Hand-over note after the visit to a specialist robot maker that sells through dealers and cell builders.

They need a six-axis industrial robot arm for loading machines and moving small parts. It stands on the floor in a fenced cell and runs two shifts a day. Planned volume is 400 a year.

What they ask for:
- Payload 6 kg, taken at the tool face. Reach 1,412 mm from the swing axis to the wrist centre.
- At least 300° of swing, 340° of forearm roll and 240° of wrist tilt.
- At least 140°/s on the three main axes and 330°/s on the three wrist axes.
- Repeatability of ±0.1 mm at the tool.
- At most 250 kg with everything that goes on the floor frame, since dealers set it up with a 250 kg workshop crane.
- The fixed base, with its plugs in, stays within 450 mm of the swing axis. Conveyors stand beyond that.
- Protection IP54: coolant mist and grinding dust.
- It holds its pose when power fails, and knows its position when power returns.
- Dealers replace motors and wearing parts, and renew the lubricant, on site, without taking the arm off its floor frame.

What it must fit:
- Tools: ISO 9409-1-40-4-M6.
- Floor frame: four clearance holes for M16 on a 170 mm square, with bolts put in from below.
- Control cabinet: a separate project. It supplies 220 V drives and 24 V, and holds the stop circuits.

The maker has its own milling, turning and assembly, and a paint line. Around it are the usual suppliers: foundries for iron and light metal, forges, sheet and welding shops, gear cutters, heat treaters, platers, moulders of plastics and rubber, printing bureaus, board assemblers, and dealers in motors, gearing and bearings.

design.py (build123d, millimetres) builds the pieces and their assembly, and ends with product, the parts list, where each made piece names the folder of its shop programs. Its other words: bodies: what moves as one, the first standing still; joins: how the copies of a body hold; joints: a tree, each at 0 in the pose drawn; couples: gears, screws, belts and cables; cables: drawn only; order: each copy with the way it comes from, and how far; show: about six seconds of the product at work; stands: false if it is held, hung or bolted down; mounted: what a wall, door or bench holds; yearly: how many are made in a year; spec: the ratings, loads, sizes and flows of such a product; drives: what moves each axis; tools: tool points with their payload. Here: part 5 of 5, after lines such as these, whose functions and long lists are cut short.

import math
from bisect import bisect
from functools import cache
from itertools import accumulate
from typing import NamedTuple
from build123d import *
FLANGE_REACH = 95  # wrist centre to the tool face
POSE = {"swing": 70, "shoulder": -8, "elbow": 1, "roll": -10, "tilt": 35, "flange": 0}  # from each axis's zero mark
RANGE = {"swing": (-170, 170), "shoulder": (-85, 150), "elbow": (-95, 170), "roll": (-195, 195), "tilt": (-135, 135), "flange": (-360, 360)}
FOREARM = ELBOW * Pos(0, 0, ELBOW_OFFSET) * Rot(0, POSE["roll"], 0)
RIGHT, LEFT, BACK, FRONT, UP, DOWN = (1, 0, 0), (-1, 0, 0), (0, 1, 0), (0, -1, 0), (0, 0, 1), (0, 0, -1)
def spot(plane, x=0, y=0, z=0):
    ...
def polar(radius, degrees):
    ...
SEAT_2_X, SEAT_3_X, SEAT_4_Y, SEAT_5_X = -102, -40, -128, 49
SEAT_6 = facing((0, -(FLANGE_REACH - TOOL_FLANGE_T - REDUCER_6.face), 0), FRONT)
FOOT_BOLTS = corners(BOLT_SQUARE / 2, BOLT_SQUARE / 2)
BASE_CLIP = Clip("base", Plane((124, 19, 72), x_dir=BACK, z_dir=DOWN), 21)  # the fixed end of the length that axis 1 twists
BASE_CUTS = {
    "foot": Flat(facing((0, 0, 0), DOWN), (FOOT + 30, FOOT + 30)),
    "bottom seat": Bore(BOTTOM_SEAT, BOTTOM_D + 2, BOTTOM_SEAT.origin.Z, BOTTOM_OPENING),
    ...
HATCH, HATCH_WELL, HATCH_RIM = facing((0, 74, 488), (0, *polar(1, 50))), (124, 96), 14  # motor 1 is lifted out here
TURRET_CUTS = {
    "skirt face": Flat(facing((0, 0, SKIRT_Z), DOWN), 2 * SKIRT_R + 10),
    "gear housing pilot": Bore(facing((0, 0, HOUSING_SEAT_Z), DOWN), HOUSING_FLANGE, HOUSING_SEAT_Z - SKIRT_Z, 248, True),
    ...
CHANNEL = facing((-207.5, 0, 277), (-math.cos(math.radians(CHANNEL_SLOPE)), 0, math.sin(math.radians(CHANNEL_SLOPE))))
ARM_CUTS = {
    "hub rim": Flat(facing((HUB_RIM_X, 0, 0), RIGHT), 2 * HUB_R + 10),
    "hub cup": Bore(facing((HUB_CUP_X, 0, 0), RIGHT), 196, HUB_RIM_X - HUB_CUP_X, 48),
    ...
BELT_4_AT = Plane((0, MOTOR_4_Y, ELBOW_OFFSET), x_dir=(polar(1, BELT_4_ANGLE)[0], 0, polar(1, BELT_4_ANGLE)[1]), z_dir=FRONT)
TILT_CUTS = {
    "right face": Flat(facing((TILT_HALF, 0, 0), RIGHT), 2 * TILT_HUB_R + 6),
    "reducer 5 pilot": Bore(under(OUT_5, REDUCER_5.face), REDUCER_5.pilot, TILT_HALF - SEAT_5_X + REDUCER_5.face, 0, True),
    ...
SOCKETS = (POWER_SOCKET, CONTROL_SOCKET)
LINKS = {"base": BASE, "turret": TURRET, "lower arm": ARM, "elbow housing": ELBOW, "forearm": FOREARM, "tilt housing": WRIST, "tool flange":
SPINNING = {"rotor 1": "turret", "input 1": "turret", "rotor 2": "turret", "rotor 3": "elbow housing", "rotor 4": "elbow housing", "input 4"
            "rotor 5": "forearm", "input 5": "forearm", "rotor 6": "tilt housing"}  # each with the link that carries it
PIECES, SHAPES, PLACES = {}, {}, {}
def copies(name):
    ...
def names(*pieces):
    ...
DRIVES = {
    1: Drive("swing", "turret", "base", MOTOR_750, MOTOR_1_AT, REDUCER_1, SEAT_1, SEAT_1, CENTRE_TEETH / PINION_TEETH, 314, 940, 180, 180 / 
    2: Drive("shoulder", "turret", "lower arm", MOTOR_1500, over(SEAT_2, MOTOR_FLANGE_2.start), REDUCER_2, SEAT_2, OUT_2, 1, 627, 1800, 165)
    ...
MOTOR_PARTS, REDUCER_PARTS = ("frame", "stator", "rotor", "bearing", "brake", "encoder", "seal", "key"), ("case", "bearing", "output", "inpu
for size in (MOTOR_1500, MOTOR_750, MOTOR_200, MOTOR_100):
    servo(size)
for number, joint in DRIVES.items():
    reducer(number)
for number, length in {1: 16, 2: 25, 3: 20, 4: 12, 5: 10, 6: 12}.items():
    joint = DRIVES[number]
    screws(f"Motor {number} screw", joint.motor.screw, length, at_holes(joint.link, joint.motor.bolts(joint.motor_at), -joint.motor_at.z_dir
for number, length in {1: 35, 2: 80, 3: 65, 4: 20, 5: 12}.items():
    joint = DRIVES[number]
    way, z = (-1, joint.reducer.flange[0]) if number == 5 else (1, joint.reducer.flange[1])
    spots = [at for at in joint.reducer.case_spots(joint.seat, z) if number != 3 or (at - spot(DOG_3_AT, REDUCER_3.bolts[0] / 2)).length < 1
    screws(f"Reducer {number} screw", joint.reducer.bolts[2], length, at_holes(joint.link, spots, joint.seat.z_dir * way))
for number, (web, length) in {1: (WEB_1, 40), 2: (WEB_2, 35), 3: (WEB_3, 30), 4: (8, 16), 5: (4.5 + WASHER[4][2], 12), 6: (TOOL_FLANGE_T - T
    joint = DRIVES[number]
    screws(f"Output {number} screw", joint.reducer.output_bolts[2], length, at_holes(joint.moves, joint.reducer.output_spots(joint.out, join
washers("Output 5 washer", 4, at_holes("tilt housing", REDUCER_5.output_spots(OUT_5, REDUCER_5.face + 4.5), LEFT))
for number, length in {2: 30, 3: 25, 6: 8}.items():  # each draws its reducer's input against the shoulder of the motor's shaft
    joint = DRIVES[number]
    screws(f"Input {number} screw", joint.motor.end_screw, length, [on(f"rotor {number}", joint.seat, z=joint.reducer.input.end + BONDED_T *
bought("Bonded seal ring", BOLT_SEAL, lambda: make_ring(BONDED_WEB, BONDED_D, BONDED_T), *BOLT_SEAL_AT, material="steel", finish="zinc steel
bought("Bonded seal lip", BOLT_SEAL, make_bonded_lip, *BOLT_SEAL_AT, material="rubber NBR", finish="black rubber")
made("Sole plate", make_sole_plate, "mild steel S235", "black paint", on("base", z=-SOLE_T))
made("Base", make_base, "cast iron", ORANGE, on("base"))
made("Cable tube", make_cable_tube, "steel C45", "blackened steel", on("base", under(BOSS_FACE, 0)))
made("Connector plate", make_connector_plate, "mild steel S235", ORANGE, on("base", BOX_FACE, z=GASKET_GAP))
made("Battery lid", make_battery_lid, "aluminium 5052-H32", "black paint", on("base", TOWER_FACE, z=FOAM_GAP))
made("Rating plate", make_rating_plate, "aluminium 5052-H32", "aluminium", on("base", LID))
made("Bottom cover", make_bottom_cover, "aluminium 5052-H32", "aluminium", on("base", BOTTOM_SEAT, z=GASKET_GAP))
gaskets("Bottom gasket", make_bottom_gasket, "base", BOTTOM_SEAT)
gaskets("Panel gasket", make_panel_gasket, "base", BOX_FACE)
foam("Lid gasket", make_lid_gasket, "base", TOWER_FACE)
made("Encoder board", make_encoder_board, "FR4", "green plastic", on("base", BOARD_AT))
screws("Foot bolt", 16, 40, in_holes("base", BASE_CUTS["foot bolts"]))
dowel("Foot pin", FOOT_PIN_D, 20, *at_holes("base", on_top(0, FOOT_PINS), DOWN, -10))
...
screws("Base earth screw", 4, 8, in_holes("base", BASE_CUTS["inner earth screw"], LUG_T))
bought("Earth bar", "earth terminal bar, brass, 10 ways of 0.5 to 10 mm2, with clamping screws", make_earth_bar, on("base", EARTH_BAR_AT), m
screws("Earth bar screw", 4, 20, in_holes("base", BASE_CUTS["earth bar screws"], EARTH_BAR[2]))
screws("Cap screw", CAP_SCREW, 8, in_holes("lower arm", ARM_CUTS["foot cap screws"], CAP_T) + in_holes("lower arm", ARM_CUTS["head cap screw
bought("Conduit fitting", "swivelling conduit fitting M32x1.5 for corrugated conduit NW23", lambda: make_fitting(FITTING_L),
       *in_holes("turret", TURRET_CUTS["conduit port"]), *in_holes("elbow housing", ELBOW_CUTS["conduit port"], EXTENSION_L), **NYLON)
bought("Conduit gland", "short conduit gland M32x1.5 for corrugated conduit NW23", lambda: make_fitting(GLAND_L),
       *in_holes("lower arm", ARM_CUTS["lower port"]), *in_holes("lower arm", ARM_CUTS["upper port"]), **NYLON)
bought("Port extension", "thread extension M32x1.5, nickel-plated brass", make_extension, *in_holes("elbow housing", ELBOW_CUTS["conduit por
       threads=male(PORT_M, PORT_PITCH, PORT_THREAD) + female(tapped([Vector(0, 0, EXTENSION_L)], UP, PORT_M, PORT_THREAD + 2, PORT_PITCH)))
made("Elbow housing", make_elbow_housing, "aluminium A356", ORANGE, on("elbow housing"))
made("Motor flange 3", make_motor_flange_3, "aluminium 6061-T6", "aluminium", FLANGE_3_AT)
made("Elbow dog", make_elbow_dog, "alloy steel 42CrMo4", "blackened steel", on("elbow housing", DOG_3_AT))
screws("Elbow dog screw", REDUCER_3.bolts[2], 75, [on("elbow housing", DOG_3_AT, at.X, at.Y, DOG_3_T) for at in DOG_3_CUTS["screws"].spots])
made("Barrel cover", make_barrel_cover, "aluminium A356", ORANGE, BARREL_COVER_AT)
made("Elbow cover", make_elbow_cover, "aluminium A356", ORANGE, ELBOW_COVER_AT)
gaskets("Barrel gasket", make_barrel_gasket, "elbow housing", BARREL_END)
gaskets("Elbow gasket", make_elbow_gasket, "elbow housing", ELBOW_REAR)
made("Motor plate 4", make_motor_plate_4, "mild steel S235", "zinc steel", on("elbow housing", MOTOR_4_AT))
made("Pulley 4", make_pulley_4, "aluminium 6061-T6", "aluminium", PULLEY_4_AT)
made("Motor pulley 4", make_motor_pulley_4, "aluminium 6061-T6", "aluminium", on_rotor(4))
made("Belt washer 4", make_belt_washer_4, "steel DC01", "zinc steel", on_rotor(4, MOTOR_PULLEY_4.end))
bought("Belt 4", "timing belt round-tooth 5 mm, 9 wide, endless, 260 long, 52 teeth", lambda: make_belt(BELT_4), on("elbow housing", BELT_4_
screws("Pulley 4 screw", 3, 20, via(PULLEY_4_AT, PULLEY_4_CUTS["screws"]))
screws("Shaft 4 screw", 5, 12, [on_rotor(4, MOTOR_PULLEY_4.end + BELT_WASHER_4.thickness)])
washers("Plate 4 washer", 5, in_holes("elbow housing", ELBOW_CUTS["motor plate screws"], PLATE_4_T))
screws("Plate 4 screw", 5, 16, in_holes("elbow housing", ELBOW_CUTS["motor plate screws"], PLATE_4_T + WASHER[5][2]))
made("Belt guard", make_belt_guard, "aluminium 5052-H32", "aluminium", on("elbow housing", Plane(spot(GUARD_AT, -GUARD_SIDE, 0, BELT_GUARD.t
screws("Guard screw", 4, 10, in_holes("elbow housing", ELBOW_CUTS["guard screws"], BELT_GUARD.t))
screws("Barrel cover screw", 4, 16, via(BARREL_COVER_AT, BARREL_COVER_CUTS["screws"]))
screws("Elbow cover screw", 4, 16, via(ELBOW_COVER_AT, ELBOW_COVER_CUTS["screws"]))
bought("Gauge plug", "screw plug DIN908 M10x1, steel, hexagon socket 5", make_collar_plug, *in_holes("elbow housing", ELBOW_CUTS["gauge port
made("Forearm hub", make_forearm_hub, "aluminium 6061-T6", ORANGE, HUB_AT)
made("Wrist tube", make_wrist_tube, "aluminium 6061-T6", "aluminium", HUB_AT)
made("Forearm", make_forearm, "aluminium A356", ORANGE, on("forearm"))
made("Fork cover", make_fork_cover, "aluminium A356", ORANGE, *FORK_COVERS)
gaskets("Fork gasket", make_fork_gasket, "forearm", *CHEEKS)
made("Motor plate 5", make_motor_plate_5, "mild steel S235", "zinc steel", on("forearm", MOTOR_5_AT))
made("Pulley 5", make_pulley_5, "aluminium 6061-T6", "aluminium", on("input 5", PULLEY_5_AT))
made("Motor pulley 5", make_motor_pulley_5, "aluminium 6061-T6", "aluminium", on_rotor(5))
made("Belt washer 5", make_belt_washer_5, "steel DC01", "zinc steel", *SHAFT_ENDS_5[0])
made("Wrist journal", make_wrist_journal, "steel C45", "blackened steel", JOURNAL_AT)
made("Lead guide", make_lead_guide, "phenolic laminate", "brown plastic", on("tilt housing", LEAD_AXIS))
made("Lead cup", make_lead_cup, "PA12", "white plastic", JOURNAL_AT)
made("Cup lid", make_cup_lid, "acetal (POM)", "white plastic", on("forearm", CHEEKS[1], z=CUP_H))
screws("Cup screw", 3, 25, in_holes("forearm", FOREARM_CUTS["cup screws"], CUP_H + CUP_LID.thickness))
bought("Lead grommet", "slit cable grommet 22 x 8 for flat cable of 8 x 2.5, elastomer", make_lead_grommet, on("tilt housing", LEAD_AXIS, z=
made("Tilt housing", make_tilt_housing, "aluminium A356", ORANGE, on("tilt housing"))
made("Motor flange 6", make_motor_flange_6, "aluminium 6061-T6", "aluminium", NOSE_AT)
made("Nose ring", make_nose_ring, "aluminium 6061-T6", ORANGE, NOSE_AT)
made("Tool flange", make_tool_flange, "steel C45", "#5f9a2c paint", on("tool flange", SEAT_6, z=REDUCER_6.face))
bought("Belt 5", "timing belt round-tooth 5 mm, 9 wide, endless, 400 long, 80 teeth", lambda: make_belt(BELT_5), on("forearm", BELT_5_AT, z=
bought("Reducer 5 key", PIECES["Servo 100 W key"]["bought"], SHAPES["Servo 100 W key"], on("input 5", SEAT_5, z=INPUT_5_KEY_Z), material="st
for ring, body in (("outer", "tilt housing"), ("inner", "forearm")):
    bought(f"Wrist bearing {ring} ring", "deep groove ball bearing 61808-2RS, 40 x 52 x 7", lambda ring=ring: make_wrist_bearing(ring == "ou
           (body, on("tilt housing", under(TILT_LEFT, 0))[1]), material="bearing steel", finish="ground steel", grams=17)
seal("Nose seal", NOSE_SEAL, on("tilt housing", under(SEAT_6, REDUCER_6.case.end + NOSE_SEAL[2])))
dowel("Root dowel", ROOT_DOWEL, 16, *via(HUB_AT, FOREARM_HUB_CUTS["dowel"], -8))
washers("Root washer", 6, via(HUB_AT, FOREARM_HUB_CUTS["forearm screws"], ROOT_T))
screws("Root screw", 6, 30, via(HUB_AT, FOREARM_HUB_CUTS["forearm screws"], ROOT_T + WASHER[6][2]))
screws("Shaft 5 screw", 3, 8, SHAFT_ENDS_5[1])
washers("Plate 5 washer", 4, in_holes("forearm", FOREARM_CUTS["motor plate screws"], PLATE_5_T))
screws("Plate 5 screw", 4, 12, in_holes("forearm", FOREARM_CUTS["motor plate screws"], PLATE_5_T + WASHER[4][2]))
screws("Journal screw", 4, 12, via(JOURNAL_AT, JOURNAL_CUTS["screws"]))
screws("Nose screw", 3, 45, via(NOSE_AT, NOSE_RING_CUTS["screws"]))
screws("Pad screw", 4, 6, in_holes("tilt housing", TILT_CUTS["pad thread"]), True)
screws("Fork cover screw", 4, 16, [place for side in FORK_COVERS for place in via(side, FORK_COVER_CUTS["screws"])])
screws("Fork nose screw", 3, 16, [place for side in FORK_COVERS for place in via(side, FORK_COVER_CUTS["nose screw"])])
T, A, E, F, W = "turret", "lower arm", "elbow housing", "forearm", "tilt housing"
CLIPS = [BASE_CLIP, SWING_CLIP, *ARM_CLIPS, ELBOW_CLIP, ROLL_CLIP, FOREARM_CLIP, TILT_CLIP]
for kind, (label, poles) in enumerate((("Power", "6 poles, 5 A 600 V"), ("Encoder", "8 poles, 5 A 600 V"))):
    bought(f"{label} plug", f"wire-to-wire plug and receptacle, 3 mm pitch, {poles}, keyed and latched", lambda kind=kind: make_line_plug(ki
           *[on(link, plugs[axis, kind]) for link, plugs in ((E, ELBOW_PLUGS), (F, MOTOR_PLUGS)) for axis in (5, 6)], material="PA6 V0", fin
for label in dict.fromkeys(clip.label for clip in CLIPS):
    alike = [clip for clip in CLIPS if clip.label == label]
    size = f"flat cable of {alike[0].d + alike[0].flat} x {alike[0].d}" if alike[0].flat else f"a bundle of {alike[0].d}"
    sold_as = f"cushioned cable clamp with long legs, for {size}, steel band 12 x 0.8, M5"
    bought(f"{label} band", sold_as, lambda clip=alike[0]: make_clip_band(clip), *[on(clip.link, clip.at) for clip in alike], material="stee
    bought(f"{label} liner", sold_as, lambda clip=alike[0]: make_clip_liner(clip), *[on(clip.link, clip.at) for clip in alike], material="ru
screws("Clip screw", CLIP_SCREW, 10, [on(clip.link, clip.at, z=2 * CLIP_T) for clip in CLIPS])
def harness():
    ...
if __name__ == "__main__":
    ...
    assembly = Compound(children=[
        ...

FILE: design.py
        *copies("Input 3 screw"),  # Input 3 screw
        *copies("Input 6 screw"),  # Input 6 screw
        *copies("Bonded seal ring"),  # Bonded seal ring
        *copies("Bonded seal lip"),  # Bonded seal lip
        *copies("Foot bolt"),  # Foot bolt
        *copies("Foot pin"),  # Foot pin
        *copies("Tube screw"),  # Tube screw
        *copies("Tube O-ring"),  # Tube O-ring
        *copies("Carrier O-ring"),  # Carrier O-ring
        *copies("Earth screw"),  # Earth screw
        *copies("Rim screw"),  # Rim screw
        *copies("Tube bush"),  # Tube bush
        *copies("Bottom screw"),  # Bottom screw
        *copies("Plate screw"),  # Plate screw
        *copies("Lid screw"),  # Lid screw
        *copies("Connector housing"),  # Connector housing
        *copies("Connector insert"),  # Connector insert
        *copies("Connector hood"),  # Connector hood
        *copies("Connector lever"),  # Connector lever
        *copies("Signal housing"),  # Signal housing
        *copies("Signal insert"),  # Signal insert
        *copies("Signal hood"),  # Signal hood
        *copies("Signal lever"),  # Signal lever
        *copies("Connector screw"),  # Connector screw
        *copies("Board spacer"),  # Board spacer
        *copies("Board stud"),  # Board stud
        *copies("Holder stud"),  # Holder stud
        *copies("Lid nut"),  # Lid nut
        *copies("Battery holder"),  # Battery holder
        *copies("Battery"),  # Battery
        *copies("Gear screw"),  # Gear screw
        *copies("Pinion screw"),  # Pinion screw
        *copies("Housing screw"),  # Housing screw
        *copies("Stop screw"),  # Stop screw
        *copies("Hatch screw"),  # Hatch screw
        *copies("Gasket sleeve"),  # Gasket sleeve
        *copies("Bracket nut"),  # Bracket nut
        *copies("Tube seal"),  # Tube seal
        *copies("Motor 1 O-ring"),  # Motor 1 O-ring
        *copies("Input seal"),  # Input seal
        *copies("Grease nipple"),  # Grease nipple
        *copies("Grease elbow"),  # Grease elbow
        *copies("Grease fitting"),  # Grease fitting
        *copies("Inlet O-ring"),  # Inlet O-ring
        *copies("Drain fitting"),  # Drain fitting
        *copies("Drain pipe"),  # Drain pipe
        *copies("Sealing ring"),  # Sealing ring
        *copies("Grease plug"),  # Grease plug
        *copies("Relief valve"),  # Relief valve
        *copies("Shoulder cover screw"),  # Shoulder cover screw
        *copies("Buffer"),  # Buffer
        *copies("Elbow buffer"),  # Elbow buffer
        *copies("Lifting plug"),  # Lifting plug
        *copies("Blanking screw"),  # Blanking screw
        *copies("Bracket screw"),  # Bracket screw
        *copies("Arm cover screw"),  # Arm cover screw
        *copies("Earth terminal"),  # Earth terminal
        *copies("Arm earth screw"),  # Arm earth screw
        *copies("Base earth screw"),  # Base earth screw
        *copies("Earth bar"),  # Earth bar
        *copies("Earth bar screw"),  # Earth bar screw
        *copies("Cap screw"),  # Cap screw
        *copies("Conduit fitting"),  # Conduit fitting
        *copies("Conduit gland"),  # Conduit gland
        *copies("Port extension"),  # Port extension
        *copies("Elbow dog screw"),  # Elbow dog screw
        *copies("Belt 4"),  # Belt 4
        *copies("Pulley 4 screw"),  # Pulley 4 screw
        *copies("Shaft 4 screw"),  # Shaft 4 screw
        *copies("Plate 4 washer"),  # Plate 4 washer
        *copies("Plate 4 screw"),  # Plate 4 screw
        *copies("Guard screw"),  # Guard screw
        *copies("Barrel cover screw"),  # Barrel cover screw
        *copies("Elbow cover screw"),  # Elbow cover screw
        *copies("Gauge plug"),  # Gauge plug
        *copies("Belt 5"),  # Belt 5
        *copies("Reducer 5 key"),  # Reducer 5 key
        *copies("Wrist bearing outer ring"),  # Wrist bearing outer ring
        *copies("Wrist bearing inner ring"),  # Wrist bearing inner ring
        *copies("Nose seal"),  # Nose seal
        *copies("Root dowel"),  # Root dowel
        *copies("Root washer"),  # Root washer
        *copies("Root screw"),  # Root screw
        *copies("Shaft 5 screw"),  # Shaft 5 screw
        *copies("Plate 5 washer"),  # Plate 5 washer
        *copies("Plate 5 screw"),  # Plate 5 screw
        *copies("Journal screw"),  # Journal screw
        *copies("Nose screw"),  # Nose screw
        *copies("Pad screw"),  # Pad screw
        *copies("Fork cover screw"),  # Fork cover screw
        *copies("Fork nose screw"),  # Fork nose screw
        *copies("Cup screw"),  # Cup screw
        *copies("Lead grommet"),  # Lead grommet
        *copies("Power plug"),  # Power plug
        *copies("Encoder plug"),  # Encoder plug
        *copies("Clip 21 band"),  # Clip 21 band
        *copies("Clip 21 liner"),  # Clip 21 liner
        *copies("Clip 16 band"),  # Clip 16 band
        *copies("Clip 16 liner"),  # Clip 16 liner
        *copies("Clip 11 band"),  # Clip 11 band
        *copies("Clip 11 liner"),  # Clip 11 liner
        *copies("Flat clip band"),  # Flat clip band
        *copies("Flat clip liner"),  # Flat clip liner
        *copies("Clip screw"),  # Clip screw
    ])


def pointing(link, way):
    """A direction of a link, in the room."""
    place = LINKS[link]
    return [round(v, 5) for v in ((place * Pos(*Vector(way).normalized())).position - place.position)]


def located(link, at=(0, 0, 0)):
    return [round(v, 3) for v in (LINKS[link] * Pos(*at)).position]

def put(what, link=None, way=None, travel=0, **more):
    """A step of the order: whole kinds by their names, single copies by their numbers, groups with @."""
    what = [copy for name in ([what] if isinstance(what, str) else what) for copy in (names(name) if name in PLACES else [name])]
    return {"put": what, **({"from": pointing(link, way), "travel": travel} if link else {}), **more}


def group(name, steps, link, way, travel, **more):
    return [{"group": name, "steps": steps}, put(f"@{name}", link, way, travel, **more)]


def some(name, *numbers):
    return [f"{name}-{k}" for k in numbers]


def motor_copies(axis, parts=MOTOR_PARTS[:-1]):
    drive = DRIVES[axis]
    k = [a for a, other in DRIVES.items() if other.motor is drive.motor].index(axis) + 1
    return [copy for part in parts if part != "seal" or drive.motor.seal for copy in some(f"Servo {drive.motor.watts} W {part}", *((2 * k - 1, 2 * k) if part == "bearing" else (k,)))]


def keyed_motor(axis):
    drive = DRIVES[axis]
    return [put(motor_copies(axis)), put(motor_copies(axis, ["key"]), drive.link, spot(drive.motor_at, *polar(1, drive.spin)) - drive.motor_at.origin, 10)]


def reducer_copies(axis):
    return names(*[f"Reducer {axis} {part}" for part in REDUCER_PARTS])


def coaxial_drive(axis):
    """Axes 2 and 3: reducer, motor flange and motor are built aside, and go into their bore from the left."""
    link = DRIVES[axis].link
    flange = [put(f"Motor flange {axis}"), put(f"Input seal-{axis - 1}", link, RIGHT, 20), put(f"Grease fitting-{axis - 1}", link, RIGHT, 12)]
    steps = [put(reducer_copies(axis)), put(f"Reducer {axis} O-ring", link, RIGHT, 45), *group(f"flange {axis}", flange, link, RIGHT, 55),
             *group(f"motor {axis}", keyed_motor(axis), link, RIGHT, 55), put(f"Motor {axis} screw", link, RIGHT, 200),
             put([f"Bonded seal {part}-{axis - 1}" for part in ("ring", "lip")], link, LEFT, 70), put(f"Input {axis} screw", link, LEFT, 70)]
    return [*group(f"drive {axis}", steps, link, LEFT, 300), put(f"Reducer {axis} screw", link, LEFT, 110), put(f"Reducer {axis} dowel", link, LEFT, 15)]


def screwed_in(copy, link, holes):
    return put(copy, link, holes.way, 45)


def moves(link, *legs):
    """A path of straight moves, each (direction, length), from a copy's place outward."""
    return [[length * v for v in pointing(link, way)] for way, length in legs]


def foot_bolts():
    return [put(f"Foot bolt-{k + 1}", path=moves("base", (UP, 70), ((x, y, 0), 200))) for k, (x, y) in enumerate(FOOT_BOLTS)]


def root_screws():
    outward = [(FOREARM.inverse() * place).position for _, place in PLACES["Root screw"]]
    return [put(f"{name}-{k + 1}", path=moves(F, (FRONT, length), ((at.X, 0, at.Z), 70))) for name, length in (("Root washer", 3), ("Root screw", 31)) for k, at in enumerate(outward)]


def clipped(clip, travel):
    k, way = [other for other in CLIPS if other.d == clip.d].index(clip) + 1, clip.at.z_dir
    return [put([f"{clip.label} band-{k}", f"{clip.label} liner-{k}"], clip.link, way, travel), put(f"Clip screw-{CLIPS.index(clip) + 1}", clip.link, way, travel)]


DRIVE_1 = [
    put(reducer_copies(1)), put("Reducer 1 O-ring", T, UP, 30), put("Centre gear", T, UP, 15), put("Gear screw", T, UP, 25),
    *group("gear housing", [put("Gear housing"), put("Tube seal", T, UP, 15), put("Drain fitting-1", T, UP, 12)], T, UP, 120),
    put("Reducer 1 screw", T, DOWN, 60), put("Motor 1 O-ring", T, UP, 15),
    *group("motor 1", [*keyed_motor(1), put("Pinion", T, DOWN, 40), put("Pinion washer", T, DOWN, 5), put("Pinion screw", T, DOWN, 20)], T, UP, 50),
    put("Motor 1 screw", T, UP, 160), *group("bracket", [put("Harness bracket"), put("Bracket nut", T, LEFT, 10)], T, UP, 20), put("Bracket screw", T, UP, 30)]
FOOT_UNIT = [
    put("Base"), put(["Carrier O-ring", "Inlet O-ring"], "base", UP, 60), put("Grease fitting-3", path=moves("base", (FRONT, 40), (DOWN, 70))), put("Grease fitting-4", "base", DOWN, 90)]
SWING = [
    put("Turret"), put("Grease elbow-1", path=moves(T, (BACK, 12), (RIGHT, 150))), put("Drain fitting-2", path=moves(T, (RIGHT, 60), (DOWN, 130))),
    *group("drive 1", DRIVE_1, T, DOWN, 280), put("Housing screw", T, DOWN, 60), put("Reducer 1 dowel", T, DOWN, 15), *group("foot", FOOT_UNIT, "base", DOWN, 120),
    put("Output 1 screw", "base", DOWN, 120), put("Tube O-ring", "base", DOWN, 100),
    *group("tube", [put("Cable tube"), put("Tube bush-1", "base", DOWN, 20), put("Tube bush-2", "base", UP, 20)], "base", DOWN, 220), put("Tube screw", "base", DOWN, 100),
    *clipped(BASE_CLIP, 90), put("Earth terminal-2", "base", DOWN, 90), put("Base earth screw", "base", DOWN, 90),  # with the harness drawn up through the tube, and the grease line
    put("Bottom gasket", "base", DOWN, 15), put("Bottom cover", "base", DOWN, 15), put("Bottom screw", "base", DOWN, 20), put("Stop dog", "base", BACK, 60), put("Stop screw", "base", BACK, 40)]
ELBOW_UNIT = [
    put("Elbow housing"), put("Grease elbow-2", path=moves(E, (LEFT, 10), (BACK, 120))),
    *group("reducer 4", [put(reducer_copies(4)), put("Pulley 4", E, BACK, 10), put("Pulley 4 screw", E, BACK, 25)], E, FRONT, 75), put("Reducer 4 screw", E, FRONT, 35),
    *group("motor 4", [*keyed_motor(4), put("Motor plate 4", E, FRONT, 35), put("Motor 4 screw", E, BACK, 120), put("Motor pulley 4", E, FRONT, 35),
                       put("Belt washer 4", E, FRONT, 5), put("Shaft 4 screw", E, FRONT, 15)], None, None, 0,
           path=moves(E, (BACK, 4), (-BELT_4_AT.x_dir, 12), (BACK, 190))),
    put("Belt 4", in_place="wound"),  # each belt is slipped over its pulleys, and tensioned by sliding the motor's plate
    put("Plate 4 washer", E, BACK, 150), put("Plate 4 screw", E, BACK, 160), put("Belt guard", path=moves(E, (BACK, 25), ((-1, 0, 1), 8), (BACK, 170))), put("Guard screw", E, BACK, 170),
    *coaxial_drive(3), put("Elbow dog", E, LEFT, 20), put("Elbow dog screw", E, LEFT, 110),
    *group("hub", [put("Forearm hub"), put("Wrist tube", E, FRONT, 90), put("Root dowel", F, FRONT, 12)], E, FRONT, 90), put("Output 4 screw", E, FRONT, 30)]
DRIVE_6 = [
    put("Motor flange 6"), *group("motor 6", keyed_motor(6), W, BACK, 30), put("Motor 6 screw", W, BACK, 110), put(reducer_copies(6), W, FRONT, 30), put("Input 6 screw", W, FRONT, 30)]
FOREARM_UNIT = [
    put("Forearm"), *group("tilt", [put("Tilt housing"), put(["Wrist bearing outer ring", "Wrist bearing inner ring"], W, LEFT, 12)], F, FRONT, 130),
    put(reducer_copies(5), F, RIGHT, 30), put("Reducer 5 screw", F, RIGHT, 20), put("Output 5 washer", F, LEFT, 100), put("Output 5 screw", F, LEFT, 100),
    put("Lead guide", F, LEFT, 45), put("Wrist journal", F, LEFT, 35), put("Journal screw", F, LEFT, 20),
    *group("drive 6", DRIVE_6, W, FRONT, 130), put("Lead grommet", F, LEFT, 20),  # the leads go in first, and follow the groove out through the guide
    put("Lead cup", F, LEFT, 20), put("Cup lid", F, LEFT, 10), put("Cup screw", F, LEFT, 30),  # the leads are coiled into the cup, two and a half turns at axis 5's zero
    *group("nose", [put("Nose ring"), put("Nose seal", W, BACK, 40)], W, FRONT, 50), put("Nose screw", W, FRONT, 50),
    put("Tool flange", W, FRONT, 10), put("Output 6 screw", W, FRONT, 25), put("Reducer 5 key", F, BACK, 10), put("Pulley 5", F, RIGHT, 15),
    *group("motor 5", [*keyed_motor(5), put("Motor plate 5", F, RIGHT, 30), put("Motor 5 screw", F, LEFT, 105), put("Motor pulley 5", F, RIGHT, 25)], F, RIGHT, 120),
    put("Belt 5", in_place="wound"), put("Belt washer 5", F, RIGHT, 5), put("Shaft 5 screw", F, RIGHT, 12), put("Plate 5 washer", F, RIGHT, 30), put("Plate 5 screw", F, RIGHT, 40),
    screwed_in("Zero mark-4", W, TILT_CUTS["zero mark 5"]), put("Pad screw", W, UP, 15)]
LID_UNIT = [
    put("Battery lid"), put(["Board stud", "Holder stud"], "base", UP, 20), put("Board spacer", "base", DOWN, 20), put("Encoder board", "base", DOWN, 15),
    put("Battery holder", "base", DOWN, 15), put("Lid nut", "base", DOWN, 20), put("Battery", "base", DOWN, 20), put("Rating plate", "base", UP, 10)]
PANEL_UNIT = [put("Connector plate"), *[put([f"{socket.label} housing", f"{socket.label} insert"], "base", RIGHT, 20) for socket in SOCKETS], put("Connector screw", "base", RIGHT, 45)]
ORDER = [  # screws of 12.9 hold the drives and the stop, and all screws are set with medium threadlocker
    put("Sole plate"), put("Foot pin", "base", UP, 15), *group("swing", SWING, "base", UP, 60), *foot_bolts(),
    *coaxial_drive(2), *group("arm", [put("Lower arm"), put("Elbow buffer", A, RIGHT, 15)], T, LEFT, 60), put("Output 2 screw", A, LEFT, 60),
    *group("elbow", ELBOW_UNIT, A, RIGHT, 60), put("Output 3 screw", A, LEFT, 80),
    *group("wrist", FOREARM_UNIT, F, FRONT, 30), *root_screws(),
    put("Drain pipe", A, LEFT, 80), put(["Foot cap", "Head cap"], A, LEFT, 60), put("Cap screw", A, LEFT, 60), put("Sealing ring", A, LEFT, 50), put("Grease plug", A, LEFT, 50), put("Relief valve", T, LEFT, 50),
    screwed_in("Buffer-1", T, TURRET_CUTS["front buffer"]), screwed_in("Buffer-2", T, TURRET_CUTS["rear buffer"]),
    screwed_in("Conduit fitting-1", T, TURRET_CUTS["conduit port"]), screwed_in("Conduit gland-1", A, ARM_CUTS["lower port"]), screwed_in("Conduit gland-2", A, ARM_CUTS["upper port"]),
    put("Port extension", E, LEFT, 30), put("Conduit fitting-2", E, LEFT, 30),
    *[step for clip, travel in zip(CLIPS[1:], (130, 70, 70, 160, 20, 20, 20)) for step in clipped(clip, travel)],  # the rest of the harness and of the grease lines is laid now
    put("Earth terminal-1", A, CHANNEL.z_dir, 70), put("Arm earth screw", A, CHANNEL.z_dir, 70), put("Earth bar", "base", RIGHT, 100), put("Earth bar screw", "base", RIGHT, 110),
    put(["Power plug-1", "Encoder plug-2"], E, BACK, 25), put(["Power plug-2", "Encoder plug-1"], E, BACK, 25), *[put(some(f"{kind} plug", 3, 4), F, LEFT, 25) for kind in ("Power", "Encoder")],
    put(some("Gasket sleeve", *range(1, 5)), "base", UP, 10), put(some("Gasket sleeve", *range(5, 11)), T, HATCH.z_dir, 10),
    put("Hatch gasket", T, HATCH.z_dir, 20), put("Hatch cover", T, HATCH.z_dir, 20), put("Hatch screw", T, HATCH.z_dir, 20),
    put("Panel gasket", "base", RIGHT, 10), put("Lid gasket", "base", UP, 10), put("Shoulder gasket", T, RIGHT, 50), put("Arm gasket", A, CHANNEL.z_dir, 20),
    put("Barrel gasket", E, RIGHT, 20), put("Elbow gasket", E, BACK, 20), put("Fork gasket-1", F, RIGHT, 25), put("Fork gasket-2", F, LEFT, 25),
    *group("panel", PANEL_UNIT, "base", RIGHT, 30), put("Plate screw", "base", RIGHT, 20), *group("lid", LID_UNIT, "base", UP, 30), put("Lid screw", "base", UP, 20),
    put("Shoulder cover", T, RIGHT, 50), put("Shoulder cover screw", T, RIGHT, 70), put("Arm cover", A, CHANNEL.z_dir, 20), put("Arm cover screw", A, CHANNEL.z_dir, 15),
    put("Barrel cover", E, RIGHT, 20), put("Barrel cover screw", E, RIGHT, 40),
    put("Elbow cover", E, BACK, 20), put("Elbow cover screw", E, BACK, 55),
    put("Fork cover-1", F, RIGHT, 30), put(some("Fork cover screw", 1, 2, 3, 4), F, RIGHT, 35), put("Fork cover-2", F, LEFT, 30), put(some("Fork cover screw", 5, 6, 7, 8), F, LEFT, 35),
    put("Fork nose screw-1", F, RIGHT, 35), put("Fork nose screw-2", F, LEFT, 35),
    put("Grease nipple-1", T, FRONT, 12), put(["Lifting plug", "Blanking screw"], T, UP, 20), put("Gauge plug", E, FRONT, 15), put("Grease nipple-2", E, RIGHT, 12),
    screwed_in("Zero mark-1", T, TURRET_CUTS["zero mark 1"]), screwed_in("Zero mark-2", A, ARM_CUTS["zero mark 2"]), screwed_in("Zero mark-3", A, ARM_CUTS["zero mark 3"]),
    put("Earth screw", "base", FRONT, 15), screwed_in("Rim screw", "base", BASE_CUTS["rim screw"]), put("Grease nipple-3", "base", BACK, 12),
    put(["Connector hood", "Signal hood"], "base", RIGHT, 20), *[put([f"{socket.label} lever-{k}" for socket in SOCKETS], "base", way, 25) for k, way in ((1, UP), (2, DOWN))]]

CHAIN = [("base", T, (0, 0, 0), UP), (T, A, (0, 0, 0), RIGHT), (A, E, (0, 0, 0), LEFT), (E, F, SEAT_4_Y * Vector(BACK), BACK), (F, W, (0, 0, 0), RIGHT), (W, "tool flange", SEAT_6.origin, BACK)]
JOINTS, COUPLES = [], []
for (number, drive), (parent, child, at, way) in zip(DRIVES.items(), CHAIN):
    axis, geared = pointing(child, way), drive.stage != 1
    JOINTS.append({"name": drive.joint, "type": "hinge", "on": parent, "moves": child, "at": located(child, at), "axis": axis, "range": [end - POSE[drive.joint] for end in RANGE[drive.joint]]})
    for body, centre in [(f"rotor {number}", drive.motor_at.origin)] + [(f"input {number}", drive.seat.origin)] * geared:
        JOINTS.append({"name": body, "type": "hinge", "on": drive.link, "moves": body, "at": located(drive.link, centre), "axis": axis})
    COUPLES.append({"follows": f"{'input' if geared else 'rotor'} {number}", "drive": drive.joint, "ratio": drive.reducer.ratio * (1 if number == 2 else -1),
                    "between": [f"Reducer {number} input-1", f"Reducer {number} output-1"], "unit": True})
COUPLES += [{"follows": "rotor 1", "drive": "input 1", "ratio": -DRIVES[1].stage, "between": ["Pinion-1", "Centre gear-1"]},
            *[{"follows": f"rotor {k}", "drive": f"input {k}", "between": [f"Motor pulley {k}-1", f"Pulley {k}-1"], "belt": f"Belt {k}-1"} for k in (4, 5)]]

product = {
    "name": "Six-axis industrial robot arm, 6 kg",
    "yearly": 400,
    "pieces": PIECES,
    "bodies": {body: [f"{name}-{k + 1}" for name, places in PLACES.items() for k, place in enumerate(places) if place[0] == body] for body in [*LINKS, *SPINNING]},
    "joins": [[a, b, "press"] for a, b in (
        ("Foot pin-1", "Sole plate-1"), ("Foot pin-2", "Sole plate-1"), ("Tube seal-1", "Gear housing-1"), ("Input seal-1", "Motor flange 2-1"),
        ("Input seal-2", "Motor flange 3-1"), ("Nose seal-1", "Nose ring-1"), ("Wrist tube-1", "Forearm hub-1"), ("Root dowel-1", "Forearm hub-1"),
        ("Lead guide-1", "Tilt housing-1"), ("Lead grommet-1", "Lead guide-1"), ("Tube bush-1", "Cable tube-1"), ("Tube bush-2", "Cable tube-1"), ("Bracket nut-1", "Harness bracket-1"),
        ("Wrist bearing outer ring-1", "Tilt housing-1"), *[(stud, "Battery lid-1") for stud in names("Board stud", "Holder stud")],
        ("Zero mark-1", "Turret-1"), ("Zero mark-2", "Lower arm-1"), ("Zero mark-3", "Lower arm-1"), ("Zero mark-4", "Tilt housing-1"))]
    + [[block, "Lower arm-1", "glue"] for block in names("Elbow buffer")] + [["Rating plate-1", "Battery lid-1", "glue"], ["Battery-1", "Battery holder-1", "snap"]],
    "joints": JOINTS,  # the controller ends each range, just short of the stops of axes 1, 2 and 3, and keeps forearm and wrist off the turret and the floor; the arm works in a fenced cell
    "couples": COUPLES,
    "drives": [{"joint": drive.joint, "by": motor_copies(k, ("stator", "rotor")), "rated": drive.rated, "peak": drive.peak, "speed": drive.speed, "brake": True} for k, drive in DRIVES.items()],
    "tools": [{"on": "Tool flange-1", "at": located("tool flange", (0, -FLANGE_REACH, 0)), "payload_kg": 6}],
    # Supply, all from the cabinet through the two connectors of the base:
    #   motor phases, 220 V three-phase from six servo drives: axes 1 and 3 4.8 A (14 A peak), axis 2 9 A (27 A peak), axis 4 1.6 A (4.8 A peak), axes 5 and 6 1.1 A (3.3 A peak)
    #   brakes, 24 V DC from each drive's brake output: 0.8 A on axis 2, 0.5 A on axes 1 and 3, 0.3 A on the wrist; a pair in each motor's power cable
    #   encoders, 5 V DC 0.8 A and one RS-485 pair each, through the encoder board; 3.6 V, 0.4 mA from the battery while the cabinet is off
    # Each motor has one power cable (U, V, W, earth, brake pair) from the front connector and one encoder cable from the board. The phases of axis 2 take the three 40 A pins,
    # the other fifteen phases a 16 A pin each, and the six brake feeds and their three returns the rest. The wrist's in-line plugs bear 5 A. All fuses are the cabinet's.
    # The connector's earth contact has one wire, to the earth bar. From there the motors' earth cores earth their links, and base and lower arm have a wire each; the base has an outer screw for the cell's bonding.
    # Each encoder cable's screen has the seventh pin of its plug. The board's outer copper carries the screens on to the signal cable's screen, and so to the drives, and one wire ties them to the earth bar.
    # The stop buttons and the door switch belong to the cabinet: they take torque and brake power off all six drives.
    "cables": harness(),
    "order": ORDER,
    "show": [
        {"move": {"swing": 35, "shoulder": 48, "elbow": -8, "roll": 10, "tilt": 10, "flange": 90}, "seconds": 1.3},
        {"move": {"shoulder": 15, "elbow": 10, "tilt": 45}, "seconds": 0.7},
        {"move": {"swing": -140, "roll": 100, "tilt": -70, "flange": -180}, "seconds": 1.6},
        {"move": {"shoulder": 55, "elbow": 5, "roll": 10, "tilt": 15, "flange": -270}, "seconds": 1},
        {"move": {"swing": 0, "shoulder": 0, "elbow": 0, "roll": 0, "tilt": 0, "flange": 0}, "seconds": 1.6}],
    "stands": False,
    "mounted": ["Sole plate-1"],
    "spec": {"grams": 178000,
             "volts": 220, "ip": 54, "mates": [["Tool flange-1", "PCD 40"]]},
}
